**Background**

We run a pallet exchange service. In customers' warehouses we move goods from wooden pallets to clean ones, and back. Today people restack cartons by hand. We build and maintain our own equipment, and need a pallet changer: a guarded machine that replaces the pallet under a complete stack. Hand pallet trucks bring the loads and exchange the pallets.

**Goals**

- Change the pallet under goods of up to 1,500 kg without restacking them or turning them upside down.
- Accept 144 mm high block pallets, 1,200 mm long and 800, 1,000 or 1,200 mm wide, entered from the narrow side where there is one.
- Accept stacks 700 to 1,800 mm high, pallet included, and goods 800 to 1,200 mm wide.
- Change 20 pallets an hour, truck movements included.
- Let us replace sliding wear parts on site with hand tools and a hoist.

**Constraints**

- Loading is at floor level, on flat concrete, without a pit. Floor anchors are allowed.
- Machine and guards fit a floor area of 3.4 m wide by 5.5 m deep with the access door shut. Nothing rises above 3.0 m at any point of the cycle.
- Machine and guards together weigh no more than 2,500 kg.
- Supply is 400 V three-phase, 32 A. The main drive is rated 4 kW.
- If power fails or someone presses a stop, the load stays held where it is.
- Guards follow ISO 14120, with reach distances to ISO 13857. Trucks need an open entrance that stops the machine when someone walks in.
- The site is a dry indoor warehouse. Behind the truck entrance, the machine's left side runs along a building wall.
- We will build 40 a year. Cost of parts, labour and assembly should stay under €30,000 each, guards included.

# The design

**Getting the goods off their pallet**

The pallet has to leave while 1,500 kg of loose cartons stays together. Pushing the stack sideways onto a second pallet is the simplest idea, but the lowest cartons would drag over the gaps between deck boards with everything else on top. Turning the load over is ruled out. So I lean it back until it lies on a wall, and take the pallet away from what was its underside.

I recline it 105°, not 90°. In the last 15° the goods lean away from the pallet, and 14.7 kN × sin 15° = 3.8 kN pushes them against a top clamp. Two side walls hold the flanks.

The table under the pallet must then come down alone. Hinged at the foot of the back wall it would fail: with the cradle right back, that edge is 1,160 mm above the floor. I therefore hang table and cradle on one axis, 800 mm up and 220 mm behind the wall's face. With the cradle at 105°, the table can swing back to the floor. A pivot at 500 mm would drive the lugs behind the cradle into the concrete; at 800 mm they keep about 260 mm.

The highest point is the open top clamp's front edge as it passes over the pivot: 800 + √(1,320² + 1,328²) = 2,672 mm.

**What turns it**

The pallet's middle is 815 mm ahead of the pivot, so the goods alone ask 14.7 kN × 0.815 m = 12 kN m. With the moving steelwork I estimate just under 20 kN m.

Geared motors with brakes on every movement would work, but the cost aim speaks against that many drives. One 4 kW motor and a 12.5 L/min pump at 160 bar need 12.5 × 160 / 600 = 3.3 kW at the oil, and serve everything. End and pressure switches sequence the moves; there are no encoders.

Two 80/45 mm rams tilt the cradle. Lifting from upright they push 161 kN on a 250 mm lever, 40 kN m. Their weakest point is pulling from fully back, at 27 kN m.

Two 70/40 mm rams hold the table against the cradle. At lift-off the table carries 12 kN m from the goods, about 6 kN m from the top clamp and about 2 kN m from its own weight, some 20 kN m in all. The rams push 123 kN on 213 mm, which gives 26 kN m. At the floor end the lever shrinks to 178 mm, but there they lift only table and pallet. Counterbalance valves hold both pairs of rams when pressure is lost.

The pivot is one fixed, hardened 80 mm shaft through both pedestals; cradle and table turn on it in flanged bronze bushes. Each pair of hubs is bored in line after welding. A milled tang in the right keeper's slot stops the shaft from turning.

**A table that a truck can drive onto**

It must lie flat on the floor, so ribs underneath are out. A bare 12 mm plate, 1,490 mm wide, would see 22.6 kN × 0.70 m over 35.8 cm³ = 440 MPa, beyond the yield of S355. Upright cheeks, 123 mm high and taller at the rear, stiffen its edges. A web hangs its rear from a 100 × 100 × 12 mm torque tube, and twin-plate arms lead from there to the pivot. The front edge is ramped at 7° from a 1.5 mm lip.

Two toothed jaws grip the pallet's blocks so that it comes down with the table. Each pulls with 6 kN. A skewed pallet can put all of it on the middle block, 600 mm from the sleeve: about 170 MPa in the 60 × 60 × 8 mm arm, where a 5 mm wall would see about 215. Were every pallet skewed, two grips a change would give its root weld (80/170)³ × 2 million / 2 = 104,000 changes, so its fatigue life is still to be worked out. A gear flow divider feeds both jaws alike, so they centre the pallet.

**Walls and top clamp**

A side wall of 12 mm plate would weigh 170 kg. A 4 mm sheet on 50 mm tubes weighs about 92 kg. The back wall is built the same way. Plate for all three would add about 230 kg, nearly all the room left under the mass limit.

Each side wall rides on two solid 50 mm square bars that telescope into cross tubes on the cradle, so no fixed rail stands outside the machine. At 4.4 kN, acting 820 mm ahead of the ram, the two bars together take 3.6 kN m. A low stack puts nearly all of it on the lower bar. The ram pulls up to 745 mm higher than such a stack pushes, which adds about 1.6 kN m of upright bending to each bar. At its corner the lower bar then sees up to about 260 MPa, which S355 carries, but its weld not for long. The bars run between acetal strips, on shims that take up the tube's tolerance. Two roller chains between the walls keep them equally far from the middle.

The top clamp needs 1,450 mm of travel. A plain ram with that stroke would be over 2.9 m long when out. I use a through-rod ram of 725 mm stroke in the mast, and chains that double it. At 75 bar it gives 15.7 kN, of which 7.9 kN reaches the goods, twice the 3.8 kN they lean with. Its relief at 90 bar lets it yield at 9.4 kN when a thicker pallet comes back.

**Making forty a year**

Tooling would not pay at this number. Frames are sawn tube and laser or plasma cut plate, MAG welded in S355. Hubs, bushes and pins are turned. The mast uses a bought profile with matching combined rollers. A dry hall needs only paint. The fence is S235 tube and bought mesh, powder coated. Sawn stock, welded frames and the single pump all serve the cost aim.

**Hoses, cables and guarding**

With all valves at the power pack, swing, clamp, walls and jaws would each need two hoses across the pivot. I put their valve block on the cradle instead, so one pressure hose, one return hose and one multicore cable cross from the base. Two more hoses go on to the jaws. Contactors, PLC and safety relay go in a separate cabinet, not designed here, which plugs into the junction box on the base.

Mesh panels guard the right, the rear and the front part of the left side; the building's wall covers the rest. A two-beam light barrier watches the truck entrance. After the door has been opened, only a key switch at the rear resets the machine. Whoever goes inside takes the key along. The rear fence is set back so that the open clamp, fully reclined, stays about 410 mm from the mesh; its 22 mm openings require 120 mm.

**Assembly and service**

The base is levelled and anchored first, and the tilt rams are pinned to it. The table comes in, the cradle is craned over it, shims are made up, and the shaft is pushed through from the right. The swing rams follow, then side walls, chains, guards and wiring. To change strips, a side wall is drawn out of its tubes, or a jaw's rail is pulled out sideways with the table raised clear of the legs, and the jaw is lifted out. Then two set screws per strip are backed out.

**Check against the brief**

The changes asked for below aren't in the model yet, and hold up its release.

- Payload 1,500 kg: missed for lasting use. The rams have the torque, but the welds of table and lower wall bars would crack too early, as reckoned below. Once these parts are thicker, the structure, above all the table, is to be tested at rated load.
- Pallets: met. Jaw tips travel from 780 to 1,300 mm apart, for 800 to 1,200 mm.
- Goods: met. Walls close from 1,400 to 750 mm; the clamp covers 600 to 2,050 mm above the table, for goods 800 to 1,200 mm wide and stacks 700 to 1,800 mm high.
- Not inverted or restacked: met, at 105°.
- 20 an hour: missed at full strokes. Tilt and swing use 17.6 L, or 85 s of the 180 s. Full strokes of every clamp, one after another, would add about 60 s, which leaves little for the trucks: 35 s for four visits, too short. So the PLC moves walls, top clamp and jaws together where they can, which takes about 40 s; whether the 55 s then left, 14 s a visit, are enough is to be tested. If not, the pump needs a second, low-pressure stage.
- Floor loading without a pit: met. With half the load on the truck's rollers, the ramp asks 7.4 kN × tan 7° = 0.9 kN, too much for one person from rest. Unless tests show that a run-up is enough, it must be flatter.
- Floor area: met, 3.01 × 4.93 m of the 3.4 × 5.5 m, over feet and buttons, without the control cabinet.
- Height: met, 2.67 m of 3.0 m.
- Mass: met without the changes. With oil and trunking I expect about 2,260 kg, without the control cabinet. That leaves 240 kg for the changes, to be checked once table plate, wall bars and their tubes are sized.
- Supply and drive: met, 400 V and 4 kW; the motor takes 8.5 A of the 32 A.
- Holding on power loss: valves are on every ram; to be tested under load.
- Guards: met for reach through the rear mesh and over the fence. The reclined clamp, 410 mm away and 1.73 m up, would need 600 mm behind a 2.0 m fence, so posts, panels and door rise to 2.2 m, at about 20 kg more. Behind that height nothing up to 1.8 m needs a distance; higher up 400 mm is needed, and the clamp's sweep keeps about 450 mm. The lintel's top is at 2.47 m, clear of the door's interlock. The gaps between the fence's ends and the building's wall are to be checked. The barrier stands about 1.08 m ahead of the table's sweep. By ISO 13855 that leaves (1,080 − 850) / 1,600 = 0.14 s to stop; if tests show more, the entrance must move forward. The beams, at 255 and 940 mm, must go to 400 and 900 mm. The 170 mm gap under the panels must be closed, as an arm reaches 850 mm and the table's edge comes within 570 mm of the fence. For ISO 14120 the panel screws must be made captive.
- Site service: to be tried on the first machine. Strips need hand tools and the hoist; pivot bushes also need the shaft drawn out and a puller.
- Cost: not costed; parts, labour and assembly must be priced against the €30,000 before release.

The thin table is the main compromise. I estimate 230 MPa at its web weld and up to 37 mm of elastic sag at the front edge under full load and clamp. The pivot should sink about 4 mm, so the levelling screws are to set the table's heel that far clear of the floor. All three need measuring on the first machine. At 230 MPa a sound weld lasts about (80/230)³ × 2 million = 84,000 full loads, or 4,200 hours at 20 an hour, then may crack and drop the load. The plate must be thicker, sized for fatigue, at about 16 kg a millimetre and a longer ramp; at 260 MPa the lower wall bars' welds last only about 58,000 loads with low stacks, so bars and struts must be thicker too, in wider guide tubes.

design.py (build123d, millimetres) builds the pieces and their assembly, and ends with product, the parts list, where each made piece names the folder of its shop programs. Its other words: bodies: what moves as one, the first standing still; joins: how the copies of a body hold; joints: a tree, each at 0 in the pose drawn; loops: pins that close a linkage; couples: gears, screws, belts and cables; cables: drawn only; order: each copy with the way it comes from, and how far; show: about six seconds of the product at work; stands: false if it is held, hung or bolted down; mounted: what a wall, door or bench holds; carries: the load of its use; yearly: how many are made in a year; spec: the ratings, loads, sizes and flows of such a product; drives: what moves each axis; tools: tool points with their payload; tolerances: datums, sizes and fits that matter, by piece. Part 1 of 5:

FILE: design.py
"""Floor-loaded reclining pallet changer for 1,500 kg, with its guards.

x runs across the machine, y from the pivot axis to the rear, z up from the floor.
Sizes on the cradle and the table hold with both standing upright.
"""

import math
from collections import namedtuple

from build123d import *


Section = namedtuple("Section", "kind w h wall", defaults=[0])
Cut = namedtuple("Cut", "section length start end", defaults=[0, 0])  # centre-line length, mitres in degrees
Bore = namedtuple("Bore", "at way d depth kind pitch", defaults=["plain", 0])  # plain, sunk, reamed, tapped or blind (tapped)
Ring = namedtuple("Ring", "outside bore length")
Pin = namedtuple("Pin", "d grip head")
Port = namedtuple("Port", "at way d")  # where a hose or cable of that diameter leaves a bought unit
Ram = namedtuple("Ram", "bore rod outside stroke shut pin")  # shut: between pin centres, or from flange to rod shoulder

SIDES = (1, -1)  # right, left
RIGHT, LEFT, BACK, FRONT, UP, DOWN = (1, 0, 0), (-1, 0, 0), (0, 1, 0), (0, -1, 0), (0, 0, 1), (0, 0, -1)

# ---------------------------------------------------------------- axes and pose
PIVOT_Z = 800
RECLINE = 105
TILT = 100  # cradle, from upright
TABLE_ANGLE = 35  # table, from the floor
WALL_X, WALL_SHUT, WALL_OPEN = 573, 375, 700  # faces of the side walls
JAW_X, JAW_SHUT, JAW_OPEN = 500, 390, 650  # tips of the pallet jaws
OPENING_LEAST, OPENING_MOST = 600, 2050  # table to top clamp
DOOR_SWING = 180

# ---------------------------------------------------------------- stock
SHEET, LIGHT, PLATE, THICK, HEAVY = 4, 6, 12, 15, 20
HUB_GAP, TUBE_GAP = 1.5, 2.5  # a hub or tube seats on one side of its cut hole, and leaves this on the other for the torch's and the tube's tolerances
BEAM = Section("box", 100, 150, 6)
RAM_BEAM = Section("box", BEAM.w, BEAM.h, 10)  # behind the pedestals, where the tilt rams push and pull in every cycle
TORQUE = Section("box", 100, 100, 12)
GUIDE = Section("box", 80, 80, 5)
BAR = Section("box", 60, 60, 5)
STRUT = Section("box", 50, 50, 5)
SOLID = Section("rect", 50, 50)  # bright drawn, h11
RIB = Section("box", 50, 50, 3)
SLIM = Section("box", 40, 40, 3)
RAIL = Section("box", 30, 30, 2)
DUCT = Section("box", 75, 75, 1.5)

# ---------------------------------------------------------------- threads, ISO 261; heads, ISO 4017, 4032 and 4762
PITCH = {6: 1, 8: 1.25, 10: 1.5, 12: 1.75, 16: 2, 20: 2.5, 24: 3}
CLEAR = {6: 6.6, 8: 9, 10: 11, 12: 13.5, 16: 17.5, 20: 21, 24: 25}
FLATS = {6: 10, 8: 13, 10: 16, 12: 18, 16: 24, 20: 30, 24: 36}
HEX_HEAD = {8: 5.3, 10: 6.4, 12: 7.5, 16: 10, 20: 12.5}
NUT_HEIGHT = {10: 8.4, 12: 10.8, 16: 14.8, 20: 18, 24: 21.5}
LOCK_NUT_HEIGHT = {10: 11.4, 12: 14.4, 16: 19.6, 20: 24, 24: 28.7}  # ISO 7040
RIVET_NUT, DEVICE_SCREW = Ring(9, 6, 12), 16
SUNK_HEAD = 17.9  # ISO 10642 M8
DRILL_POINT = 0.3  # height of a 118 degree point, in diameters

# ---------------------------------------------------------------- base
BEAM_BOTTOM = 35  # on the levelling screws, which set the table flat on the floor
BEAM_Z, BEAM_TOP = BEAM_BOTTOM + BEAM.h / 2, BEAM_BOTTOM + BEAM.h
LEG_X, LEG_FRONT, LEG_BACK = 830, -945, 380
CROSS_Y = LEG_BACK - BEAM.w / 2
PEDESTAL_X, TAIL_Y = 405, 1200
LEG = Cut(BEAM, LEG_BACK - LEG_FRONT - 2 * SHEET)
CROSS_BEAM = Cut(BEAM, 2 * LEG_X - BEAM.w)
REAR_BEAM = Cut(RAM_BEAM, TAIL_Y - CROSS_Y - BEAM.w)
TAIL_BEAM = Cut(RAM_BEAM, 2 * PEDESTAL_X + BEAM.w)
FOOT_LENGTH, FOOT_WIDTH, FOOT_HOLE = 195, 120, 18
FOOT_SCREW, FOOT_ANCHOR = (145, -30), (145, 30)
PAD_D, PAD_HEIGHT, LEVELLING_SCREW = 70, PLATE, 65  # a pad under each screw spreads its load on the concrete
POST_TOP, BRACE_RISE, SADDLE = 480, 220, (90, 240)  # the saddle spreads the brace's thrust to the beam's webs
PEDESTAL_POST = Cut(Section("box", 50, 100, 5), POST_TOP - BEAM_TOP)
PEDESTAL_BRACE = Cut(Section("rect", 80, 50), BRACE_RISE * math.sqrt(2), -45, 45)
HEAD_PLATE_X = (PEDESTAL_POST.section.w + PLATE) / 2
HEAD_PLATE_FOOT = 330
GUSSET_RUN, GUSSET_RISE = 170, HEAD_PLATE_FOOT - BEAM_TOP
STOP_PAD = (74, 100)
BUFFER_D, BUFFER_HEIGHT, BUFFER_THREAD, BUFFER_STUD = 40, 30, 8, 10
STOP_BUFFER_Y, STOP_SWITCH_Y = 20, -24
SWITCH_D, SWITCH_PITCH, SWITCH_LENGTH, SWITCH_GAP, SWITCH_REACH = 18, 1, 60, 5, 37  # inductive, M18 x 1, senses at 8 mm
SWITCH_LUG, SWITCH_LUG_HOLE = (50, 100), 25
SWITCH_TAB = 50
FLOOR_SWITCH_Y, SWITCH_FLAG, FLAG_COVER = -220, (85, 44), 4  # the flag reaches that far past the switch when the table is down
FLAG_Y, FLAG_Z, FLAG_SCREWS, FLAG_SETTING = FLOOR_SWITCH_Y + FLAG_COVER - SWITCH_FLAG[0] / 2, 200, (-20, 0), 8  # its slot lets it be set that far each way

# ---------------------------------------------------------------- pivot, from the inside out
PIVOT_D, PIVOT_PLAY, HUB_D, EYE_R, END_PLAY = 80, 0.06, 130, 95, 0.5
BUSH_D, BUSH_LENGTH, BUSH_FLANGE, BUSH_LIP = 90, 30, 105, 4
BUSH_PRESS, BUSH_BORE = 0.07, PIVOT_D + 0.07  # s6 outside and E6 inside, as ISO 4379: the bore closes to H8 when it is pressed in
PIVOT_SHIM = Ring(100, PIVOT_D + 0.2, 4)  # DIN 988; each pack is made up, from 0 to 8, to the gap that the welded frames leave
CHAMFER, LEAD_IN = 1, 0.5
ARM_X = 200
TABLE_HUB = Ring(HUB_D, BUSH_D, 84)
CRADLE_HUB = Ring(HUB_D, BUSH_D, 97)
PEDESTAL_HUB = Ring(HUB_D, PIVOT_D, 86)
HUB_SPACE = BUSH_LIP + PIVOT_SHIM.length + END_PLAY
CRADLE_HUB_X = ARM_X + TABLE_HUB.length / 2 + BUSH_LIP + HUB_SPACE + CRADLE_HUB.length / 2
PEDESTAL_HUB_X = CRADLE_HUB_X + CRADLE_HUB.length / 2 + HUB_SPACE + PEDESTAL_HUB.length / 2
SHIM_X = [CRADLE_HUB_X + s * (CRADLE_HUB.length + BUSH_LIP + HUB_SPACE) / 2 for s in SIDES]
KEEPER_X = PEDESTAL_HUB_X + PEDESTAL_HUB.length / 2
PIVOT_LENGTH = 2 * KEEPER_X - 4  # one shaft through both pedestals; a screwed washer holds it in the right keeper, and it ends short of the left one
TANG_FLATS, TANG_LENGTH, TANG_PLAY = 32, PLATE + END_PLAY, 0.4  # its tang lies in that keeper's slot, and holds it against the bushes' drag
KEEPER_SLOT_D, KEEPER_SLOT_R, KEEPER_BOLTS, KEEPER_BOLT_R = 84, 3, 8, 52
KEEPER_ON_HUB = [(place.position.X, place.position.Y) for place in PolarLocations(KEEPER_BOLT_R, KEEPER_BOLTS)]
NIPPLE_OFFSET = 16  # from the middle of the cradle's hub, between its bushes

# ---------------------------------------------------------------- cradle
BACK_Y, BACK_WIDTH, BACK_BOTTOM, BACK_TOP = -220, 1190, 230, 2050
RIB_Y = BACK_Y + SHEET + RIB.w / 2
RIB_BACK = RIB_Y + RIB.w / 2
MAST_X, MAST_BOTTOM, MAST_TOP = 300, 445, 2255
MAST, MAST_TRACK = Cut(Section("channel", 121.3, 41, 10.8), MAST_TOP - MAST_BOTTOM), 78.7  # mast profile Standard 2, calibrated between its flanges
MAST_Y = BACK_Y + SHEET + MAST.section.w / 2
MAST_REACH = -25  # rear edge of the mast's foot and head
BLADE_X, SLOT_WIDTH, SLOT_BOTTOM = 220, 30, 590
CENTRE_RIB_X = 150
SIDE_RIB_Z = (500, 960, 1500, BACK_TOP - RIB.w / 2)
HEAD_BLOCK = Cut(Section("rect", 50, 50), 40)
HEAD_BOLTS = [(s * x, y) for s in SIDES for x, y in ((CENTRE_RIB_X, RIB_Y), (MAST_X + HEAD_BLOCK.section.w / 2, MAST_Y))]
BACK_RAIL = Cut(RIB, BACK_WIDTH - RIB.w, -45, 45)
BACK_STILE = Cut(RIB, BACK_TOP - SHEET - BACK_BOTTOM - RIB.w / 2, -45)
CENTRE_RIB = Cut(RIB, MAST_TOP - HEAD_BLOCK.length - BACK_BOTTOM - RIB.w)
MIDDLE_RIB = Cut(RIB, BACK_TOP - SHEET - BACK_BOTTOM - RIB.w)
BELLY, BELLY_SLOT = (800, 60), (600, 40)  # the rib behind the back wall's lower edge: its straight part and its slot, each wide and deep
SIDE_RIB = Cut(RIB, BACK_WIDTH / 2 - RIB.w - MAST_X)
CHEEK_X, CHEEK_BACK = MAST_X + HEAVY / 2, 150
CHEEK_WINDOWS = ((1110, 380), (1620, 260))  # middle and height
WINDOW_Y, WINDOW_WIDTH = 20, 150
GUIDE_Y, GUIDE_Z, TOP_TUBE_Z = 80, (500, 1400), 1880
GUIDE_TUBE = Cut(GUIDE, 1200)
TOP_TUBE = Cut(Section("box", 100, 100, 8), 2 * (MAST_X + HEAVY + 15))
SLIDE_PLAY, WEAR_SCREW, WEAR_SCREWS = 0.4, (10, 12), (-40, 40)
WEAR_SHIM = 2  # cut in 1 to 3 mm, and chosen to suit each tube's bore and to bring a wall's two bars in line
WEAR_STRIP = Cut(Section("rect", (GUIDE.w - 2 * GUIDE.wall - SOLID.w - SLIDE_PLAY) / 2 - WEAR_SHIM, SOLID.h), 230, -20, 20)
WEAR_X = (GUIDE_TUBE.length - WEAR_STRIP.length) / 2 - 5  # the strips stand still in the tube's mouth, where its weld bead is ground off
VALVE_Y, VALVE_Z, VALVE_BLOCK = -110, 1320, (85, 100, 260)
VALVE_BOLTS = [(0, s * 115) for s in SIDES]
HOSE_POST, HOSE_POST_X, HOSE_POST_Y = Cut(Section("rect", 12, 40), 370), 136, 90  # hangs from the upper guide tube, and holds the jaws' hoses
CLOSED_SWITCH_X = -572

# ---------------------------------------------------------------- tilt and swing rams
PISTON, RAM_CAP, RAM_GLAND, RAM_PLAY, EYE_GAP = 40, 75, 45, 0.1, 50
EYE_WIDTH, ROD_NUT, TILT_NUT_FLATS, SWING_NUT_FLATS = 44, 14, 55, 36  # the eyes are spherical, and find their own place between the lugs
# The rod ends screw 10 mm in and out, and are locked where the shut rams stop the table on the floor; going out, the cushioned strokes end with the buffers just pressed.
TILT_RAM = Ram(80, 45, 95, 645, 978.5, 30)
TILT_ANCHOR, TILT_EYE, NOSE_R = (TAIL_Y, 245), (250, 480), 55
BOSS_BUSH = Ring(34, TILT_RAM.pin, 40)  # ISO 3547
RAM_BOSS = Ring(70, BOSS_BUSH.outside, EYE_WIDTH)
SWING_RAM = Ram(70, 40, 82, 523, 810.5, 25)
SWING_ANCHOR, SWING_EYE = (220, TOP_TUBE_Z), (212, 548)
PIN_PLAY, PIN_HEAD_HEIGHT, PIN_RELIEF, PIN_WASHER = 0.05, 5, 0.5, 40
TILT_PIN = Pin(TILT_RAM.pin, EYE_GAP + 2 * HEAVY + END_PLAY, 40)
SWING_PIN = Pin(SWING_RAM.pin, EYE_GAP + 2 * THICK + END_PLAY, 35)
RAM_VALVE = (50, 26, 70)  # load-holding valve on the barrel
PORT_SPACING = 32
HOSE_GUIDE_HOLE, HOSE_GUIDE_RIM, HOSE_SPACING = 34, 28, 44  # a made-up hose's nut passes, and the split grommet goes in after it
HOSE_STANDOFF = (36, 56)  # the first hole, from the two welding edges

# ---------------------------------------------------------------- roller chain, ISO 606 12B-1
CHAIN_PITCH, CHAIN_ROLLER, CHAIN_HEIGHT, CHAIN_PIN = 19.05, 12.07, 16.1, 5.7
CHAIN_INSIDE, CHAIN_PLATES, CHAIN_WIDTH = 11.7, 19.5, 22.7  # between the inner plates, over the outer ones, and over the pins
PULLEY_LINKS, PULLEY_HUB, PULLEY_BORE, PULLEY_GROOVE = 12, 30, 20, 24  # links that would go once round
PULLEY_R = CHAIN_PITCH / 2 / math.sin(math.pi / PULLEY_LINKS)
CHAIN_ANCHOR, ANCHOR_NECK, ANCHOR_STUD = 40, 16, HEAVY + 16  # from a lug's face: to the first pin, to the anchor's head, and back to its tip

# ---------------------------------------------------------------- pallet (ISO 6780, 1200 x 1000) and load
PALLET, PALLET_BOARD, PALLET_BLOCK = (1000, 1200, 144), 22, 100
PALLET_BACK = -215
CARTON, CARD, LAYERS = (530, 645, 330), 3, 4
LOAD_BOTTOM = PLATE + PALLET[2]

# ---------------------------------------------------------------- top clamp
CLAMP_Z = LOAD_BOTTOM + LAYERS * CARTON[2]
CLAMP_WIDTH, CLAMP_FRONT, CLAMP_BACK = 740, -1320, -230
CLAMP_ARM = Cut(Section("box", 100, 60, 5), CLAMP_BACK - CLAMP_FRONT - BAR.w)
CLAMP_NOSE = Cut(BAR, CLAMP_WIDTH - 2 * SHEET)
CLAMP_RIB = Cut(BAR, 2 * BLADE_X - CLAMP_ARM.section.w)
ROLLER_Z, ROLLER_PLAY, ROLLER_STUD = (-110, 130), 0.6, 24  # from the clamp's face; the axial roller is set to this play
ROLLER_D, ROLLER_WIDTH = 77.7, 23  # the combined bearing that goes with the mast profile
CLAMP_RAM = Ram(63, 36, 75, (OPENING_MOST - OPENING_LEAST) / 2, 0, PULLEY_BORE)
CLAMP_RELIEF = 90  # bar: its counterbalance valves let the clamp give way when the table brings back a thicker pallet
CLAMP_RAM_STUD, HEAD_GAP = 24, 3  # the rod's upper shoulder stands clear of the mast's head
LOOP_X, LOOP_PITCHES = {1: 105, -1: 70}, 44  # the upper chains lift, the lower ones clamp; pitches in the two straight strands of each
LOOP_SPAN = LOOP_PITCHES * CHAIN_PITCH + HEAVY + 2 * CHAIN_ANCHOR
ANCHOR_Z = GUIDE_Z[1] - (GUIDE.h + HEAVY) / 2
YOKE_HEIGHT, YOKE_Z = 120, ANCHOR_Z - PLATE - (OPENING_LEAST + OPENING_MOST) / 2
SLIDER_Z = (ANCHOR_Z + CLAMP_Z + YOKE_Z) / 2
REAR_STRAND_Y, STRAND_GAP = -54, 17  # ahead of the pivot shaft; from the front strand to the yoke
CLAMP_RAM_Y = REAR_STRAND_Y - PULLEY_R
STRAND_Y = {1: REAR_STRAND_Y, -1: CLAMP_RAM_Y - PULLEY_R}  # fast to the cradle, and to the carriage
YOKE_BACK = STRAND_Y[-1] - STRAND_GAP
LOOP_LUG_X, LOOP_LUG_WIDTH, LOOP_LUG_NOSE = sum(LOOP_X.values()) / 2, 76, 18

# ---------------------------------------------------------------- side walls
WALL_FRONT, WALL_BACK, WALL_BOTTOM, WALL_TOP = -1335, -265, 230, 1920
WALL_Y, WALL_Z = (WALL_FRONT + WALL_BACK) / 2, (WALL_BOTTOM + WALL_TOP) / 2
WALL_FRAME_X, WALL_OUTSIDE = WALL_X + SHEET + RIB.w / 2, WALL_X + SHEET + RIB.w
WALL_STILE = Cut(RIB, WALL_TOP - WALL_BOTTOM - RIB.w, -45, 45)
WALL_RAIL = Cut(RIB, WALL_BACK - WALL_FRONT - RIB.w, -45, 45)
WALL_RIB = Cut(RIB, WALL_BACK - WALL_FRONT - 2 * RIB.w)
WALL_RIB_Z = (GUIDE_Z[0], sum(GUIDE_Z) / 2, GUIDE_Z[1])
OUTRIGGER_Y = -310
OUTRIGGER = Cut(STRUT, 238, 0, 45)
STRUT_X = WALL_OUTSIDE + OUTRIGGER.length
WALL_STRUT = Cut(SOLID, GUIDE_Y - SOLID.w / 2 - OUTRIGGER_Y, -45)  # butt welded to the bar through its whole section
BRACE_ANGLE, BRACE_RUN = 19, 241
WALL_BRACE = Cut(SLIM, BRACE_RUN / math.sin(math.radians(BRACE_ANGLE)), BRACE_ANGLE, BRACE_ANGLE - 90)
CORNER_GUSSET = 70
WALL_BAR = Cut(SOLID, 670)  # masked from the paint and greased where it runs on the wear strips
WALL_BAR_X = STRUT_X + STRUT.w / 2 - WALL_BAR.length / 2
WALL_LINK = Cut(STRUT, GUIDE_Z[1] - GUIDE_Z[0] - SOLID.h)
LUG_X = STRUT_X - STRUT.w / 2 - HEAVY  # the inner face of the lugs for chain and ram
WALL_RAM, WALL_RAM_Z = Ram(32, 18, 42, WALL_OPEN - WALL_SHUT, 0, 12), {1: 1215, -1: 1150}  # one to each wall, in the cheeks' lower windows
WALL_RAM_PLATE, RAM_LUG_NOSE = (WINDOW_WIDTH + 30, 60), 25
IDLER_X, IDLER_PLATE_WIDTH, IDLER_SPACER, IDLER_SPACERS = 480, 70, Ring(40, CLEAR[20], PLATE), {1: 4, -1: 1}  # spacers under each chain's pulley
CHAIN_Y = {s: RIB_BACK + IDLER_SPACERS[s] * IDLER_SPACER.length + PULLEY_HUB / 2 for s in SIDES}
CHAIN_Z, CHAIN_LUG_WIDTH = 318, 80
IDLER_Z, RETURN_Z = CHAIN_Z + PULLEY_R, CHAIN_Z + 2 * PULLEY_R
WALL_PITCHES, CHAIN_PITCHES = 76, 52  # in the two straight strands of a chain, and of those the ones that never reach its pulley
WALL_TAIL_X, WALL_TAIL_Z = LUG_X + 2 * (IDLER_X - CHAIN_ANCHOR) - WALL_PITCHES * CHAIN_PITCH, 400  # where a wall's tail takes the other wall's chain
WALL_TAIL = Cut(Section("rect", 30, 30), LUG_X - WALL_TAIL_X)

# ---------------------------------------------------------------- table and pallet jaws
TABLE_WIDTH, TABLE_FRONT, TABLE_BACK = 1490, PALLET_BACK - PALLET[1], -130
SILL_Y, TONGUE_X = -190, (430, 360)  # the sill is butt welded on and ground flush, as the whole is deeper than the laser's bed
TABLE_LIP, TABLE_BEVEL = 1.5, 7  # a ramp that a loaded pallet truck can climb
TABLE_CHEEK_FRONT, TABLE_CHEEK_TOP, TABLE_CHEEK_HEEL = TABLE_FRONT + 45, 135, 215
SLEEVE_GAP = 4  # above and below the jaws' sleeves
TORQUE_Y, JAW_Z = PALLET_BACK + TORQUE.w / 2, PLATE + SLEEVE_GAP + GUIDE.h / 2
TORQUE_Z = JAW_Z + GUIDE.h / 2 + SLEEVE_GAP + TORQUE.h / 2
TORQUE_TOP, TORQUE_BACK = TORQUE_Z + TORQUE.h / 2, TORQUE_Y + TORQUE.w / 2
TORQUE_TUBE = Cut(TORQUE, TABLE_WIDTH - 2 * PLATE)
TABLE_BUFFER_X, TABLE_BUFFER_Y = 450, RIB_Y + 7
WEB_WIDTH, WEB_BACK = 800, TORQUE_BACK + PLATE  # the web hangs the plate's rear edge from the torque tube
RAIL_END_X, RAIL_PLAY, RAIL_SCREWS = ARM_X + HEAVY / 2, 1.5, (-14, 14)  # a rail is screwed to its web, and lies in the cheek's hole
RAIL_RELIEF_R, RAIL_RELIEF_PITCH = 14, 32  # four rounds take the notch out of that hole's corners
JAW_RAIL, JAW_SLEEVE = Cut(SOLID, TABLE_WIDTH / 2 - RAIL_END_X), Cut(GUIDE, 240)
TOOTH_PITCH, TOOTH_DEPTH, TOOTH_COUNT, STRIP_WIDTH, STRIP_Y = 20, 6, 38, 16, -630
JAW_FRONT, JAW_BACK = -1020, 36
JAW_SADDLE, JAW_TUBE = Cut(Section("rect", 8, GUIDE.h), 140, -60), Section("box", BAR.w, BAR.h, 8)  # the saddle leads the arm's moment into the sleeve's corners
JAW_ROOT_Y = TORQUE_Y - GUIDE.w / 2 - JAW_SADDLE.section.w
JAW_ARM, JAW_TAIL = Cut(JAW_TUBE, JAW_ROOT_Y - JAW_FRONT), Cut(Section("rect", BAR.w, BAR.h), JAW_BACK - TORQUE_Y - GUIDE.w / 2)
JAW_ARM_X, JAW_TAIL_Y = JAW_X + STRIP_WIDTH + BAR.w / 2, JAW_BACK - JAW_TAIL.length / 2
JAW_SLEEVE_X = JAW_ARM_X + BAR.w / 2 + BAR.wall - JAW_SLEEVE.length / 2
JAW_SADDLE_X = JAW_SLEEVE_X + (JAW_SLEEVE.length - JAW_SADDLE.length) / 2
JAW_RAM = Ram(32, 18, 42, JAW_OPEN - JAW_SHUT, 0, 12)
JAW_RAM_X, JAW_RAM_Y = 328, 10
JAW_REST, REST_RAMP = Cut(Section("rect", 80, 12), 70), 45
REST_X, REST_Y, REST_SCREWS = JAW_OPEN + (JAW_REST.length + JAW_REST.section.h) / 2, -945, (-22.5, 22.5)  # wholly behind the open jaw's teeth
REST_SCREW_X = 672
ENTRY_GUIDE_Y, ENTRY_GUIDE_Z, ENTRY_GUIDE_ANGLE = -1065, 76, 20  # steers a pallet from the cheek to the open jaw
DIVIDER, DIVIDER_Z, DIVIDER_SCREWS = (170, 70, 70), 135, [(s * 56, -18) for s in SIDES]  # gives both jaws the same flow
FLANGE_HEAD, FLANGE_MARGIN, SMALL_PISTON, SMALL_CAP = 25, 8, 20, 12

# ---------------------------------------------------------------- power pack and junction box
TANK, TANK_X, TANK_Y = (320, 420, 270), -650, 900
MOUNT_HEIGHT, TANK_FOOT = 20, 6
TANK_Z = BEAM_BOTTOM + MOUNT_HEIGHT
TANK_TOP = TANK_Z + TANK[2]
MOUNTS = [(a * 120, b * 235) for a in SIDES for b in SIDES]
MOTOR_X, MOTOR_Y, MOTOR_D, MOTOR_HEIGHT = -645, 820, 220, 345
MOTOR_FLANGE, MOTOR_BOLTS = (250, 13), [(a * 76, b * 76) for a in SIDES for b in SIDES]  # IEC 60072 flange FF215
MANIFOLD, MANIFOLD_X, MANIFOLD_Y = (200, 100, 110), -705, 1058
MANIFOLD_SCREWS, MANIFOLD_VALVES = [(a * 90, b * 35) for a in SIDES for b in SIDES], (-10, 50)
LID_HOLES = [(d, x0 - TANK_X + x, y0 - TANK_Y + y) for d, x0, y0, holes in ((12, MOTOR_X, MOTOR_Y, MOTOR_BOLTS), (8, MANIFOLD_X, MANIFOLD_Y, MANIFOLD_SCREWS)) for x, y in holes]
TRAY_X, TRAY_Y, TRAY_SCREW = (-875, -470), (620, 1180), (-845, 1145)
BOX, BOX_Y, BOX_Z, BOX_LID = (110, 200, 260), 790, 430, 20
STAND_X, STAND_WIDTH, EARTH_BOLT = -830, 240, (BOX_Y - 60, 230)  # the paint is masked round the earth bolt
BOX_SCREWS = [(a * 110, b * 70) for a in SIDES for b in SIDES]

# ---------------------------------------------------------------- guards
GUARD_X, GUARD_FRONT, GUARD_TOP, DOOR_FRAME_TOP = {1: 1315, -1: -1465}, -2760, 2200, 2474  # high enough that nobody reaches over to the reclined clamp (ISO 13857)
GUARD_FOOT, POST_CAP = Section("rect", 40, PLATE), 4
GUARD_POST = Cut(SLIM, GUARD_TOP - GUARD_FOOT.h)
DOOR_POST = Cut(SLIM, DOOR_FRAME_TOP - GUARD_FOOT.h)
POST_Z = GUARD_FOOT.h + GUARD_POST.length / 2
DOOR_POST_Z = GUARD_FOOT.h + DOOR_POST.length / 2
ENTRY_FOOT, ENTRY_FOOT_SHIFT, LINE_FOOT, ANCHOR_MARGIN = Cut(GUARD_FOOT, 140), 42, Cut(GUARD_FOOT, 220), 25
RAIL_Z = (185, 1085, GUARD_TOP - RAIL.h / 2)
PANEL_Z, PANEL_SCREW_Z = (RAIL_Z[0] + RAIL_Z[2]) / 2, (500, 1650)
ENTRY, LONG_PANEL, SHORT_PANEL, DOORWAY, DOOR_GAP = 150, 1650, 1230, 860, 10  # clear between posts
NARROW_PANEL = 460
DOOR_WIDTH = DOORWAY - 2 * DOOR_GAP
ENTRY_RAIL = Cut(RAIL, ENTRY)
PANEL_STILE = Cut(RAIL, RAIL_Z[2] - RAIL_Z[0], -45, 45)
LONG_RAIL, SHORT_RAIL, NARROW_RAIL, DOOR_RAIL = (Cut(RAIL, w - RAIL.w, -45, 45) for w in (LONG_PANEL, SHORT_PANEL, NARROW_PANEL, DOOR_WIDTH))
LONG_MID_RAIL, SHORT_MID_RAIL, NARROW_MID_RAIL, DOOR_MID_RAIL = (Cut(RAIL, w - 2 * RAIL.w) for w in (LONG_PANEL, SHORT_PANEL, NARROW_PANEL, DOOR_WIDTH))
LINTEL, THRESHOLD = Cut(SLIM, DOORWAY), Cut(Section("rect", GUARD_FOOT.w, LIGHT), DOORWAY)
MESH_PITCH, MESH_WIRE = 25, 3
MID_POST_Y = GUARD_FRONT + LONG_PANEL + SLIM.w
LATCH_POST_Y = MID_POST_Y + LONG_PANEL + SLIM.w
HINGE_POST_Y = LATCH_POST_Y + DOORWAY + SLIM.w
DOOR_Y, GUARD_BACK = (LATCH_POST_Y + HINGE_POST_Y) / 2, HINGE_POST_Y + NARROW_PANEL + SLIM.w
LAMP_POST_Y = GUARD_FRONT + SHORT_PANEL + SLIM.w
REAR_POST_X = [GUARD_X[1] - k * (SHORT_PANEL + SLIM.w) for k in (1, 2)]
ENTRY_POST_X = {s: GUARD_X[s] - s * (ENTRY + SLIM.w) for s in SIDES}
HINGE_D, HINGE_HALF, HINGE_PIN, HINGE_Z = 20, 40, 10, (450, 1700)
HINGE_PIN_LENGTH, HINGE_WASHER = HINGE_HALF + END_PLAY, Ring(18, 6.4, 1.6)  # a screwed washer keeps the door on each pin (ISO 14120)
HINGE_X, HINGE_Y = GUARD_X[1] + SLIM.w / 2 + HINGE_D / 2, HINGE_POST_Y - SLIM.w / 2 + 7
LATCH_BAR = Cut(GUARD_FOOT, 330)
LATCH_BAR_GAP, INTERLOCK, INTERLOCK_SCREWS = 10, (30, 110, 35), (70, 140)
ACTUATOR, ACTUATOR_GAP, STRIKER_WIDTH = (25, 110, 44), 1, 60
INTERLOCK_SHIFT = (GUARD_FOOT.w - INTERLOCK[0]) / 2  # its sensing face is flush with the latch bar's outer edge
ACTUATOR_SHIFT, STRIKER_SHIFT = (GUARD_FOOT.w + ACTUATOR[0]) / 2 + ACTUATOR_GAP, (STRIKER_WIDTH - RAIL.w) / 2 + 2 * RAIL.wall
HANDLE, HANDLE_D, HANDLE_Z = (120, 45), 8, 1000
BEAM_HEIGHTS, BARRIER, BARRIER_SCREWS, BARRIER_FOOT = (255, 940), (115, 55, 100), (-30, 30), 4
LAMP_D, LAMP_REACH, LAMP_Z, LAMP_TIERS, LAMP_SCREW_Z = 70, 37, 2204, (25, 58, 72, 16), 2159  # base, green, red, cap
STATION_PLATE, STATION_Y, STATION_Z = (700, 160), -2220, 1460
STATION, STATION_SCREWS, STATION_SHIFT, STATION_FLOOR = (200, 90, 65), (-88, 88), -200, 10
RESET_BUTTON_X = 5  # on the front station, between the emergency stop and the start button
REAR_STATION_PLATE, REAR_STATION_Z = (240, 120), 1250  # one station on each face of the rear mesh
REAR_STATION_X = (GUARD_X[1] + REAR_POST_X[0]) / 2 - 5 * MESH_PITCH  # so that its screws fall between the wires
DUCT_Y, DUCT_Z, DUCT_BOTTOM, DUCT_CORNER = 1010, 497, 165, 60
DUCT_X, DUCT_FRONT = (GUARD_X[-1] + SLIM.w / 2 + SHEET + DUCT.w / 2, -1287, -1347), -1835
DUCT_STEPS = (-1540, -1090)  # where it steps out round the building's column, and back
DUCT_SCREWS, DUCT_STRAP, DUCT_SETTING = (-56, 56), 130, 6  # slots give that much each way between machine and guard
DUCT_OUTLET, DUCT_OUTLET_X = 25, STAND_X - (PLATE + BOX[0]) / 2  # the leads leave here for the side of the junction box
JOINT_SCREW, JOINT_PILOT, JOINT_MARGIN, JOINT_ROWS = (4.2, 9.5), 3.3, 35, (-24, 0, 24)


# ================================================================ places
def at(origin, z_dir=UP, x_dir=None):
    return Location(Plane(origin, x_dir=x_dir, z_dir=z_dir))


def along_x(x, y, z):
    """Length or thickness across the machine; the piece's x and y are the machine's y and z."""
    return at((x, y, z), RIGHT, BACK)


def along_y(x, y, z):
    """Length or thickness from rear to front; the piece's x and y are the machine's x and z."""
    return at((x, y, z), FRONT, RIGHT)


def handed(side, z):
    """Turns what is laid out for the right side, about height z, over to the given side."""
    return Pos(0, 0, z) * Rot(0, 90 - 90 * side, 0)


def reclined(angle):
    return Pos(0, 0, PIVOT_Z) * Rot(-angle, 0, 0) * Pos(0, 0, -PIVOT_Z)


def swung(point, angle):
    """Where a point (y, z) of the upright cradle or table lies at that angle."""
    spot = (reclined(angle) * Pos(0, *point)).position
    return spot.Y, spot.Z


def aimed(x, start, end):
    """At start (y, z), with the piece's z toward end and its x across the machine."""
    return at((x, *start), (0, end[0] - start[0], end[1] - start[1]), RIGHT)


CRADLE, TABLE = reclined(TILT), reclined(TABLE_ANGLE)
STOP_FACE = GUIDE_Y + GUIDE.w / 2 + BUFFER_HEIGHT  # the stop pad, seen from the fully reclined cradle
STOP = reclined(RECLINE) * along_y(0, STOP_FACE + PLATE / 2, GUIDE_Z[1])
DUCT_PATH = [
    Vector(DUCT_X[0], DUCT_FRONT, DUCT_BOTTOM),
    Vector(DUCT_X[0], DUCT_FRONT, DUCT_Z - DUCT_CORNER),
    Vector(DUCT_X[0], DUCT_FRONT + DUCT_CORNER, DUCT_Z),
    Vector(DUCT_X[0], DUCT_STEPS[0], DUCT_Z),
    Vector(DUCT_X[1], DUCT_STEPS[0] + DUCT_X[1] - DUCT_X[0], DUCT_Z),
    Vector(DUCT_X[1], DUCT_STEPS[1], DUCT_Z),
    Vector(DUCT_X[2], DUCT_STEPS[1] + DUCT_X[1] - DUCT_X[2], DUCT_Z),
    Vector(DUCT_X[2], DUCT_Y, DUCT_Z),
    Vector(STAND_X - PLATE / 2 - SHEET, DUCT_Y, DUCT_Z),
]
DUCT_MITRES = [(0, 22.5), (-22.5, 22.5), (0, 22.5), (-22.5, -22.5), (22.5, -22.5), (22.5, 22.5), (-22.5, 45), (-45, 0)]
DUCT_CUTS = [Cut(DUCT, (b - a).length, *mitres) for a, b, mitres in zip(DUCT_PATH, DUCT_PATH[1:], DUCT_MITRES)]
DUCT_BEND_MITRE = -22.5  # the third length is also bevelled, where it meets the riser's corner


def duct_place(k):
    a, b = DUCT_PATH[k], DUCT_PATH[k + 1]
    way = (b - a).normalized()
    return at((a + b) / 2, way, way.cross(Vector(RIGHT)) * -1 if k < 2 else Vector(UP).cross(way))


# ================================================================ holes
def tapped(point, way, d, depth, pitch=0):
    return Bore(point, way, d, depth, "tapped", pitch or PITCH[d])


def blind(point, way, d, depth):
    return Bore(point, way, d, depth, "blind", PITCH[d])


def through(thickness, d, points, kind="plain", pitch=0):
    """Holes through a plate, from its upper face."""
    return [Bore((x, y, thickness / 2), DOWN, d, thickness, kind, pitch or (PITCH[d] if kind == "tapped" else 0)) for x, y in points]


def wear_screws(middle):
    """In all four walls of a guide tube or sleeve, for the strips about that middle."""
    return [tapped((x * GUIDE.w / 2, y * GUIDE.h / 2, middle + z), (-x, -y, 0), WEAR_SCREW[0], GUIDE.wall) for x, y, _ in (RIGHT, BACK, LEFT, FRONT) for z in WEAR_SCREWS]


def post_screws(heights, middle, faces=(RIGHT,)):
    """Holes for rivet nuts."""
    return [Bore((x * SLIM.w / 2, y * SLIM.h / 2, z - middle), (-x, -y, 0), RIVET_NUT.outside, SLIM.wall) for z in heights for x, y, _ in faces]


def joint_screws(k, ends, rows=JOINT_ROWS):
    """Pilot holes in the face of a length of trunking that looks into the cell."""
    return [Bore((-DUCT.w / 2, y, end * (DUCT_CUTS[k].length / 2 - JOINT_MARGIN)), RIGHT, JOINT_PILOT, DUCT.wall) for end in ends for y in rows]


def flange_screws(ram, y=0, z=0):
    return [(y + a * (ram.outside / 2 - 3), z + b * (ram.outside / 2 - 3)) for a in SIDES for b in SIDES]


FOOT_HOLES = through(THICK, 20, [FOOT_SCREW], "tapped") + through(THICK, FOOT_HOLE, [FOOT_ANCHOR])
STOP_PAD_HOLES = through(PLATE, BUFFER_THREAD, [(0, STOP_BUFFER_Y)], "tapped") + through(PLATE, SWITCH_D, [(0, STOP_SWITCH_Y)], "tapped", SWITCH_PITCH)
SWITCH_LUG_HOLES = through(LIGHT, SWITCH_D, [(0, SWITCH_LUG_HOLE - SWITCH_LUG[1] / 2)], "tapped", SWITCH_PITCH)
SWITCH_TAB_HOLES = through(LIGHT, SWITCH_D, [(0, 0)], "tapped", SWITCH_PITCH)
TRAY_HOLES = through(PLATE, 10, [(TANK_X + x, TANK_Y + y) for x, y in MOUNTS], "tapped") + through(PLATE, 20, [TRAY_SCREW], "tapped")
STAND_HOLES = through(PLATE, 6, [(BOX_Y + y, BOX_Z + z) for y, z in BOX_SCREWS] + [(DUCT_Y + y, DUCT_Z) for y in DUCT_SCREWS], "tapped") + through(PLATE, 8, [EARTH_BOLT], "tapped")
PEDESTAL_HUB_HOLES = [blind((x, y, PEDESTAL_HUB.length / 2), DOWN, 10, 18) for x, y in KEEPER_ON_HUB]
PIVOT_SHAFT_HOLES = [blind((0, 0, TANG_LENGTH), DOWN, 8, 15)]
CRADLE_HUB_HOLES = [tapped((HUB_D / 2, 0, -NIPPLE_OFFSET), LEFT, 6, (HUB_D - BUSH_D) / 2 + 1)]
TABLE_HUB_HOLES = [tapped((HUB_D / 2, 0, 0), LEFT, 6, (HUB_D - BUSH_D) / 2 + 1)]
KEEPER_HOLES = through(PLATE, CLEAR[10], KEEPER_ON_HUB)
CHEEK_HOLES = through(HEAVY, 8, [(VALVE_Y + y, VALVE_Z + z) for y, z in VALVE_BOLTS], "tapped")
MAST_FOOT_HOLES = through(HEAVY, CLEAR[CLAMP_RAM_STUD], [(0, CLAMP_RAM_Y)])
MAST_HEAD_HOLES = MAST_FOOT_HOLES + through(HEAVY, CLEAR[16], HEAD_BOLTS)
HEAD_BLOCK_HOLES = through(HEAD_BLOCK.length, 16, [(0, 0)], "tapped")
GUIDE_TUBE_HOLES = wear_screws(WEAR_X) + wear_screws(-WEAR_X)
WEAR_STRIP_HOLES = [Bore((WEAR_STRIP.section.w / 2, 0, z), LEFT, WEAR_SCREW[0], WEAR_STRIP.section.w) for z in WEAR_SCREWS]
SWING_LUG_HOLES = through(THICK, SWING_RAM.pin, [SWING_ANCHOR], "reamed")
ARM_PLATE_HOLES = through(THICK, SWING_RAM.pin, [SWING_EYE], "reamed")
LOOP_LUG_HOLES = through(HEAVY, CLEAR[12], [(x - LOOP_LUG_X, 0) for x in LOOP_X.values()])
BLADE_HOLES = through(HEAVY, ROLLER_STUD + 0.5, [(MAST_Y, z) for z in ROLLER_Z])
CHAIN_LUG_HOLES = through(HEAVY, CLEAR[12], [(0, CHAIN_Z)])
LUG_HOLES = through(HEAVY, CLEAR[12], [(0, 0)])
WALL_RAM_PLATE_HOLES = through(HEAVY, CLEAR[8], flange_screws(WALL_RAM)) + through(HEAVY, WALL_RAM.rod + 2, [(0, 0)])
JAW_RAM_PLATE_HOLES = through(HEAVY, CLEAR[8], flange_screws(JAW_RAM, JAW_RAM_Y, JAW_Z))
IDLER_PLATE_HOLES = through(HEAVY, 20, [(0, IDLER_Z)], "tapped")
TABLE_HOLES = [Bore((s * REST_SCREW_X, REST_Y + y, -PLATE / 2), UP, CLEAR[8], PLATE, "sunk") for s in SIDES for y in REST_SCREWS]
TABLE_CHEEK_HOLES = through(PLATE, 8, [(FLAG_Y + y, FLAG_Z) for y in FLAG_SCREWS], "tapped")
TABLE_WEB_HOLES = through(PLATE, 8, [(x, DIVIDER_Z + z) for x, z in DIVIDER_SCREWS], "tapped")
RAIL_WEB_HOLES = through(HEAVY, CLEAR[10], [(TORQUE_Y + y, JAW_Z) for y in RAIL_SCREWS])
TORQUE_TUBE_HOLES = [tapped((TABLE_BUFFER_Y - TORQUE_Y, TORQUE.h / 2, s * TABLE_BUFFER_X), FRONT, BUFFER_THREAD, TORQUE.wall) for s in SIDES]
JAW_SLEEVE_HOLES = wear_screws(0)
JAW_SADDLE_HOLES = [Bore((JAW_SADDLE.section.w / 2, 0, JAW_SLEEVE_X + WEAR_SCREWS[1] - JAW_SADDLE_X), LEFT, CLEAR[WEAR_SCREW[0]], JAW_SADDLE.section.w)]
JAW_RAIL_HOLES = [blind((y, 0, -JAW_RAIL.length / 2), UP, 10, 24) for y in RAIL_SCREWS]
JAW_TAIL_HOLES = [Bore((BAR.w / 2, 0, JAW_TAIL_Y - JAW_RAM_Y), LEFT, CLEAR[12], BAR.w)]
JAW_REST_HOLES = [tapped((y, -JAW_REST.section.h / 2, REST_SCREW_X - REST_X), BACK, 8, JAW_REST.section.h) for y in REST_SCREWS]
ENTRY_POST_HOLES = post_screws([z + dz for z in BEAM_HEIGHTS for dz in BARRIER_SCREWS], POST_Z)
END_POST_HOLES = post_screws(PANEL_SCREW_Z, POST_Z)
LINE_POST_HOLES = post_screws(PANEL_SCREW_Z, POST_Z, (RIGHT, LEFT))
CORNER_POST_HOLES = post_screws(PANEL_SCREW_Z, POST_Z, (RIGHT, BACK))
LAMP_POST_HOLES = END_POST_HOLES + post_screws((LAMP_SCREW_Z, *[DUCT_Z + dz for dz in DUCT_SCREWS]), POST_Z, (BACK,))
DOOR_POST_HOLES = post_screws(PANEL_SCREW_Z, DOOR_POST_Z)
PANEL_STILE_HOLES = [Bore((s * RAIL.w / 2, 0, z - PANEL_Z), (-s, 0, 0), d, RAIL.wall) for z in PANEL_SCREW_Z for s, d in ((1, CLEAR[6]), (-1, FLATS[6] + 1))]  # the head passes the inner wall
ENTRY_FOOT_HOLES = [Bore((0, GUARD_FOOT.h / 2, ENTRY_FOOT.length / 2 - ANCHOR_MARGIN), FRONT, CLEAR[10], GUARD_FOOT.h)]
LINE_FOOT_HOLES = [Bore((0, GUARD_FOOT.h / 2, s * (LINE_FOOT.length / 2 - ANCHOR_MARGIN)), FRONT, CLEAR[10], GUARD_FOOT.h) for s in SIDES]
LATCH_BAR_HOLES = [tapped((INTERLOCK_SHIFT, GUARD_FOOT.h / 2, -y), FRONT, 6, GUARD_FOOT.h) for y in INTERLOCK_SCREWS]
STRIKER_HOLES = through(LIGHT, 6, [(ACTUATOR_SHIFT - STRIKER_SHIFT, y - sum(INTERLOCK_SCREWS) / 2) for y in INTERLOCK_SCREWS], "tapped")
STATION_PLATE_HOLES = through(LIGHT, 6, [(STATION_SHIFT + y, 0) for y in STATION_SCREWS], "tapped")
REAR_STATION_HOLES = through(LIGHT, 6, [(x, 0) for x in STATION_SCREWS], "tapped")
DUCT_HOLES = {2: joint_screws(2, (-1,)), 3: joint_screws(3, (-1,)), 4: joint_screws(4, SIDES), 6: joint_screws(6, (0.95,)) + joint_screws(6, (-0.4,), (0,))}
OUTLET_HOLES = [Bore((-DUCT.w / 2, 0, DUCT_OUTLET_X - (DUCT_PATH[-2].X + DUCT_PATH[-1].X) / 2), RIGHT, DUCT_OUTLET, DUCT.wall)]
ON_BASE = (Align.CENTER, Align.CENTER, Align.MIN)
HANGING = (Align.CENTER, Align.CENTER, Align.MAX)


def pilot_depth(bore):
    """How deep the tap drill's full diameter goes in a blind hole."""
    return bore.depth + 3 * bore.pitch


def drill(bores):
    """Cuts the holes into the piece that is being built."""
    for bore in bores:
        with Locations(at(bore.at, bore.way)):
            Cylinder(bore.d / 2, bore.depth, align=ON_BASE, mode=Mode.SUBTRACT)
            if bore.kind == "sunk":
                Cone(SUNK_HEAD / 2, 0, SUNK_HEAD / 2, align=ON_BASE, mode=Mode.SUBTRACT)
            if bore.kind == "reamed":
                for z, turn in ((0, 0), (bore.depth, 180)):
                    with Locations(Pos(0, 0, z) * Rot(turn, 0, 0)):
                        Cone(bore.d / 2 + LEAD_IN, bore.d / 2, LEAD_IN, align=ON_BASE, mode=Mode.SUBTRACT)
            if bore.kind == "blind":
                core = bore.d - bore.pitch
                Cylinder(core / 2, pilot_depth(bore), align=ON_BASE, mode=Mode.SUBTRACT)
                with Locations((0, 0, pilot_depth(bore))):
                    Cone(core / 2, 0, DRILL_POINT * core, align=ON_BASE, mode=Mode.SUBTRACT)


# ================================================================ features that many pieces share
def corner_radius(section):
    return 2 * section.wall


def sawn(cut, bores=(), start_bevel=0):
    """A length of stock along z, about its middle."""
    kind, w, h, wall = cut.section
    with BuildPart() as piece:
        with BuildSketch():
            if kind == "box":
                RectangleRounded(w, h, corner_radius(cut.section))
                RectangleRounded(w - 2 * wall, h - 2 * wall, corner_radius(cut.section) - wall, mode=Mode.SUBTRACT)
            else:
                Rectangle(w, h)
        extrude(amount=cut.length / 2 + 2 * w, both=True)
        for z, mitre, bevel, keep in ((-cut.length / 2, cut.start, start_bevel, Keep.TOP), (cut.length / 2, cut.end, 0, Keep.BOTTOM)):
            split(bisect_by=Plane((0, 0, z), z_dir=(-math.tan(math.radians(mitre)), -math.tan(math.radians(bevel)), 1)), keep=keep)
        drill(bores)
    return piece.part


def outline(*corners):
    """A face through corners (x, y) or (x, y, radius)."""
    with BuildSketch() as shape:
        Polygon(*[corner[:2] for corner in corners], align=None)
        for corner in corners:
            if len(corner) > 2:
                fillet(shape.vertices().sort_by_distance((*corner[:2], 0))[0], corner[2])
    return shape.sketch


def plate(sketch, thickness, bores=()):
    """A flat piece about its middle plane."""
    with BuildPart() as piece:
        extrude(sketch, amount=thickness / 2, dir=UP, both=True)
        drill(bores)
    return piece.part


def seat_hole(y, z, size, radius=0):
    """Cuts from the sketch a round or square hole in which a hub or tube seats on the lower side."""
    if radius:
        with Locations((y + TUBE_GAP / 2, z + TUBE_GAP / 2)):
            RectangleRounded(size + TUBE_GAP, size + TUBE_GAP, radius, mode=Mode.SUBTRACT)
    else:
        with Locations((y, z + HUB_GAP / 2)):
            Circle((size + HUB_GAP) / 2, mode=Mode.SUBTRACT)


def on_eye(angle):
    """A point (y, z) on the rim of a plate's eye round the pivot."""
    return EYE_R * math.cos(math.radians(angle)), PIVOT_Z + EYE_R * math.sin(math.radians(angle))


def rectangle(width, height, thickness, bores=(), radius=2):
    with BuildSketch() as shape:
        RectangleRounded(width, height, radius)
    return plate(shape.sketch, thickness, bores)


def disc(d, thickness, bores=()):
    with BuildSketch() as shape:
        Circle(d / 2)
    return plate(shape.sketch, thickness, bores)


def tube_cap(section):
    return rectangle(section.w, section.h, SHEET, radius=corner_radius(section))


def ring(size, bores=()):
    """A turned ring about its middle, chamfered inside and out."""
    with BuildPart() as piece:
        Cylinder(size.outside / 2, size.length)
        Cylinder(size.bore / 2, size.length, mode=Mode.SUBTRACT)
        chamfer(piece.edges().filter_by(GeomType.CIRCLE), CHAMFER)
        drill(bores)
    return piece.part


def round_bar(d, start, end, mode=Mode.ADD):
    """Adds a cylinder along z to the piece that is being built."""
    with Locations((0, 0, min(start, end))):
        Cylinder(d / 2, abs(end - start), align=ON_BASE, mode=mode)


def block(x, y, z, mode=Mode.ADD):
    """Adds a box between the limits given to the piece that is being built."""
    with Locations((sum(x) / 2, sum(y) / 2, sum(z) / 2)):
        Box(abs(x[1] - x[0]), abs(y[1] - y[0]), abs(z[1] - z[0]), mode=mode)


def about(size, middle=0):
    return middle - size / 2, middle + size / 2


def hexagon(flats, start, end, mode=Mode.ADD):
    with BuildSketch(Plane.XY.offset(start)) as shape:
        RegularPolygon(flats / 2, 6, major_radius=False)
    extrude(shape.sketch, amount=end - start, mode=mode)


# ================================================================ base
def make_leg():
    return sawn(LEG)


def make_cross_beam():
    return sawn(CROSS_BEAM)


def make_rear_beam():
    return sawn(REAR_BEAM)


def make_tail_beam():
    return sawn(TAIL_BEAM)


def make_beam_cap():
    return tube_cap(BEAM)

def make_foot():
    with BuildSketch() as shape:
        RectangleRounded(FOOT_LENGTH, FOOT_WIDTH, 6, align=(Align.MIN, Align.CENTER))
    return plate(shape.sketch, THICK, FOOT_HOLES)


def make_levelling_pad():
    return disc(PAD_D, PAD_HEIGHT)


def make_pedestal_post():
    return sawn(PEDESTAL_POST)


def make_pedestal_brace():
    return sawn(PEDESTAL_BRACE)


def make_brace_saddle():
    return rectangle(*SADDLE, PLATE, radius=20)


def make_pedestal_plate():
    """Leans forward from the post to the pivot, clear of both guide tubes; its horn carries the stop pad."""
    horn = [swung((STOP_FACE + PLATE, GUIDE_Z[1] + s * (STOP_PAD[1] / 2 + 10)), RECLINE) for s in (-1, 1)]
    post_front = CROSS_Y - PEDESTAL_POST.section.h / 2 + 12
    with BuildPart() as head:
        with BuildSketch():
            add(outline(on_eye(228), (150, 570, 100), (post_front, 410, 40), (post_front, HEAD_PLATE_FOOT, 10), (480, HEAD_PLATE_FOOT, 20),
                        (horn[1][0], 420, 20), horn[1], horn[0], (390, 590, 40), on_eye(54)))
            with Locations((0, PIVOT_Z)):
                Circle(EYE_R)
            seat_hole(0, PIVOT_Z, HUB_D)
        extrude(amount=PLATE / 2, dir=UP, both=True)
    return head.part


def make_pedestal_gusset():
    return plate(outline((0, 0), (GUSSET_RUN, 0), (GUSSET_RUN, 15), (15, GUSSET_RISE), (0, GUSSET_RISE)), PLATE)


def make_pedestal_hub():
    return ring(PEDESTAL_HUB, PEDESTAL_HUB_HOLES)


def make_stop_pad():
    return rectangle(*STOP_PAD, PLATE, STOP_PAD_HOLES)


def make_switch_lug():
    return rectangle(*SWITCH_LUG, LIGHT, SWITCH_LUG_HOLES)


def make_switch_tab():
    return rectangle(SWITCH_TAB, SWITCH_TAB, LIGHT, SWITCH_TAB_HOLES)


TILT_LUG_FOOT, TILT_LUG_HALF = BEAM_TOP - TILT_ANCHOR[1], 45


def make_tilt_lug():
    with BuildPart() as lug:
        with BuildSketch():
            add(outline((-TILT_LUG_HALF, TILT_LUG_FOOT), (TILT_LUG_HALF, TILT_LUG_FOOT), (TILT_LUG_HALF, TILT_LUG_HALF, 35), (-TILT_LUG_HALF, TILT_LUG_HALF, 35)))
            Circle(TILT_RAM.pin / 2, mode=Mode.SUBTRACT)
        extrude(amount=HEAVY / 2, both=True)
        chamfer(lug.faces().sort_by(Axis.Z)[-1].inner_wires()[0].edges(), CHAMFER)
    return lug.part


def guide_plate(holes):
    """About its first hole; it is welded on by its short edge or its long one."""
    with BuildSketch() as shape:
        with Locations((-HOSE_STANDOFF[0], -HOSE_STANDOFF[1])):
            RectangleRounded(HOSE_STANDOFF[0] + (holes - 1) * HOSE_SPACING + HOSE_GUIDE_RIM, HOSE_STANDOFF[1] + HOSE_GUIDE_RIM, 4, align=(Align.MIN, Align.MIN))
        with Locations([(k * HOSE_SPACING, 0) for k in range(holes)]):
            Circle(HOSE_GUIDE_HOLE / 2, mode=Mode.SUBTRACT)
    return plate(shape.sketch, LIGHT)


def make_hose_guide():
    return guide_plate(3)


def make_jaw_hose_guide():
    return guide_plate(2)


def make_pack_tray():
    """Its tongue reaches under the left rear beam."""
    (x0, x1), (y0, y1), tongue = TRAY_X, TRAY_Y, -PEDESTAL_X
    return plate(outline((x0, y0, 20), (tongue, y0, 10), (tongue, y1 - 80, 10), (x1, y1 - 80, 10), (x1, y1, 20), (x0, y1, 20)), PLATE, TRAY_HOLES)


def make_box_stand():
    """Carries the junction box, and behind it the end of the trunking."""
    y0, y1, top = BOX_Y - STAND_WIDTH / 2 - 5, DUCT_Y + DUCT_SCREWS[1] + 15, BOX_Z + BOX[2] / 2
    return plate(outline((y0 + 40, BEAM_BOTTOM), (y1 - 160, BEAM_BOTTOM), (y1, DUCT_Z - DUCT.h, 20), (y1, top, 10), (y0, top, 10), (y0, top - BOX[2], 20)), PLATE, STAND_HOLES)


# ================================================================ pivot and ram pins
def make_pivot_shaft():
    """Its tang stands above z = 0."""
    with BuildPart() as shaft:
        round_bar(PIVOT_D - PIVOT_PLAY, -PIVOT_LENGTH, TANG_LENGTH)
        for s in SIDES:
            block(about(PIVOT_D), (s * TANG_FLATS / 2, s * PIVOT_D / 2), (0, TANG_LENGTH), Mode.SUBTRACT)
        ends = shaft.edges().group_by(Axis.Z)
        chamfer(ends[0] + ends[-1], LEAD_IN)
        drill(PIVOT_SHAFT_HOLES)
    return shaft.part


def make_pivot_bush():
    """The flange, above z = 0, takes the end thrust."""
    with BuildPart() as bush:
        round_bar(BUSH_D + BUSH_PRESS, -BUSH_LENGTH, 0)
        round_bar(BUSH_FLANGE, 0, BUSH_LIP)
        round_bar(BUSH_BORE, -BUSH_LENGTH, BUSH_LIP, Mode.SUBTRACT)
        rims = bush.edges().filter_by(GeomType.CIRCLE).group_by(Axis.Z)
        chamfer(rims[0] + rims[-1], CHAMFER)
    return bush.part


def make_keeper():
    """Its slot takes the shaft's tang, and is too narrow for the shaft to pass."""
    with BuildSketch() as slot:
        Circle(KEEPER_SLOT_D / 2)
        Rectangle(HUB_D, TANG_FLATS + TANG_PLAY, mode=Mode.INTERSECT)
        fillet(slot.vertices(), KEEPER_SLOT_R)
    with BuildSketch() as shape:
        Circle(HUB_D / 2)
        add(slot.sketch, mode=Mode.SUBTRACT)
    return plate(shape.sketch, PLATE, KEEPER_HOLES)


def pin_thread(size):
    return blind((0, 0, -size.grip), UP, 8, 15)


def ram_pin(size):
    """Headed above z = 0; a washer and a screw hold its other end."""
    with BuildPart() as pin:
        round_bar(size.d - PIN_PLAY, -size.grip, 0)
        round_bar(size.head, 0, PIN_HEAD_HEIGHT)
        rims = pin.edges().filter_by(GeomType.CIRCLE).group_by(Axis.Z)
        chamfer(rims[0] + rims[-1], CHAMFER)
        with BuildSketch(Plane.XZ):
            with Locations(((size.d - PIN_PLAY) / 2 + 1, -PIN_RELIEF)):
                SlotCenterToCenter(2, 2 * PIN_RELIEF)
        revolve(mode=Mode.SUBTRACT)
        drill([pin_thread(size)])
    return pin.part


def make_tilt_pin():
    return ram_pin(TILT_PIN)


def make_swing_pin():
    return ram_pin(SWING_PIN)


def make_pin_retainer():
    with BuildPart() as retainer:
        with BuildSketch():
            Circle(PIN_WASHER / 2)
            Circle(CLEAR[8] / 2, mode=Mode.SUBTRACT)
        extrude(amount=SHEET / 2, both=True)
    return retainer.part


# ================================================================ cradle
def make_back_wall():
    """Slotted from the top for the clamp's two blades."""
    with BuildPart() as wall:
        with BuildSketch():
            with Locations((0, BACK_BOTTOM)):
                Rectangle(BACK_WIDTH, BACK_TOP - BACK_BOTTOM, align=(Align.CENTER, Align.MIN))
            with Locations([(s * BLADE_X, SLOT_BOTTOM) for s in SIDES]):
                RectangleRounded(SLOT_WIDTH, BACK_TOP, 8, align=(Align.CENTER, Align.MIN), mode=Mode.SUBTRACT)
        extrude(amount=SHEET / 2, both=True)
    return wall.part


def make_back_rail():
    return sawn(BACK_RAIL)


def make_belly_rib():
    """Stiffens the back wall's lower edge; y is from the back rail."""
    end, (wide, deep), (slot, inside) = BACK_WIDTH / 2 - corner_radius(RIB), BELLY, BELLY_SLOT
    right = [(slot / 2, inside, 5), (slot / 2, 0), (end, 0), (end, 3), (wide / 2, deep, 200)]
    return plate(outline(*right, *[(-x, *rest) for x, *rest in reversed(right)]), PLATE)


def make_back_stile():
    return sawn(BACK_STILE)


def make_centre_rib():
    return sawn(CENTRE_RIB)


def make_middle_rib():
    return sawn(MIDDLE_RIB)


def make_side_rib():
    return sawn(SIDE_RIB)


def make_rib_cap():
    return tube_cap(RIB)


def make_mast_foot():
    x, notch, front = MAST_X + HEAVY + 15, CENTRE_RIB_X + RIB.w / 2 + 15, BACK_Y + SHEET
    return plate(outline((-x, front), (-notch, front), (-notch, RIB_BACK), (notch, RIB_BACK), (notch, front), (x, front), (x, MAST_REACH, 20), (-x, MAST_REACH, 20)), HEAVY, MAST_FOOT_HOLES)


def make_mast_head():
    x, front = MAST_X + HEAD_BLOCK.section.w + 5, BACK_Y
    return plate(outline((-x, front, 15), (x, front, 15), (x, -90, 30), (100, MAST_REACH, 30), (-100, MAST_REACH, 30), (-x, -90, 30)), HEAVY, MAST_HEAD_HOLES)


def make_head_block():
    return sawn(HEAD_BLOCK, HEAD_BLOCK_HOLES)
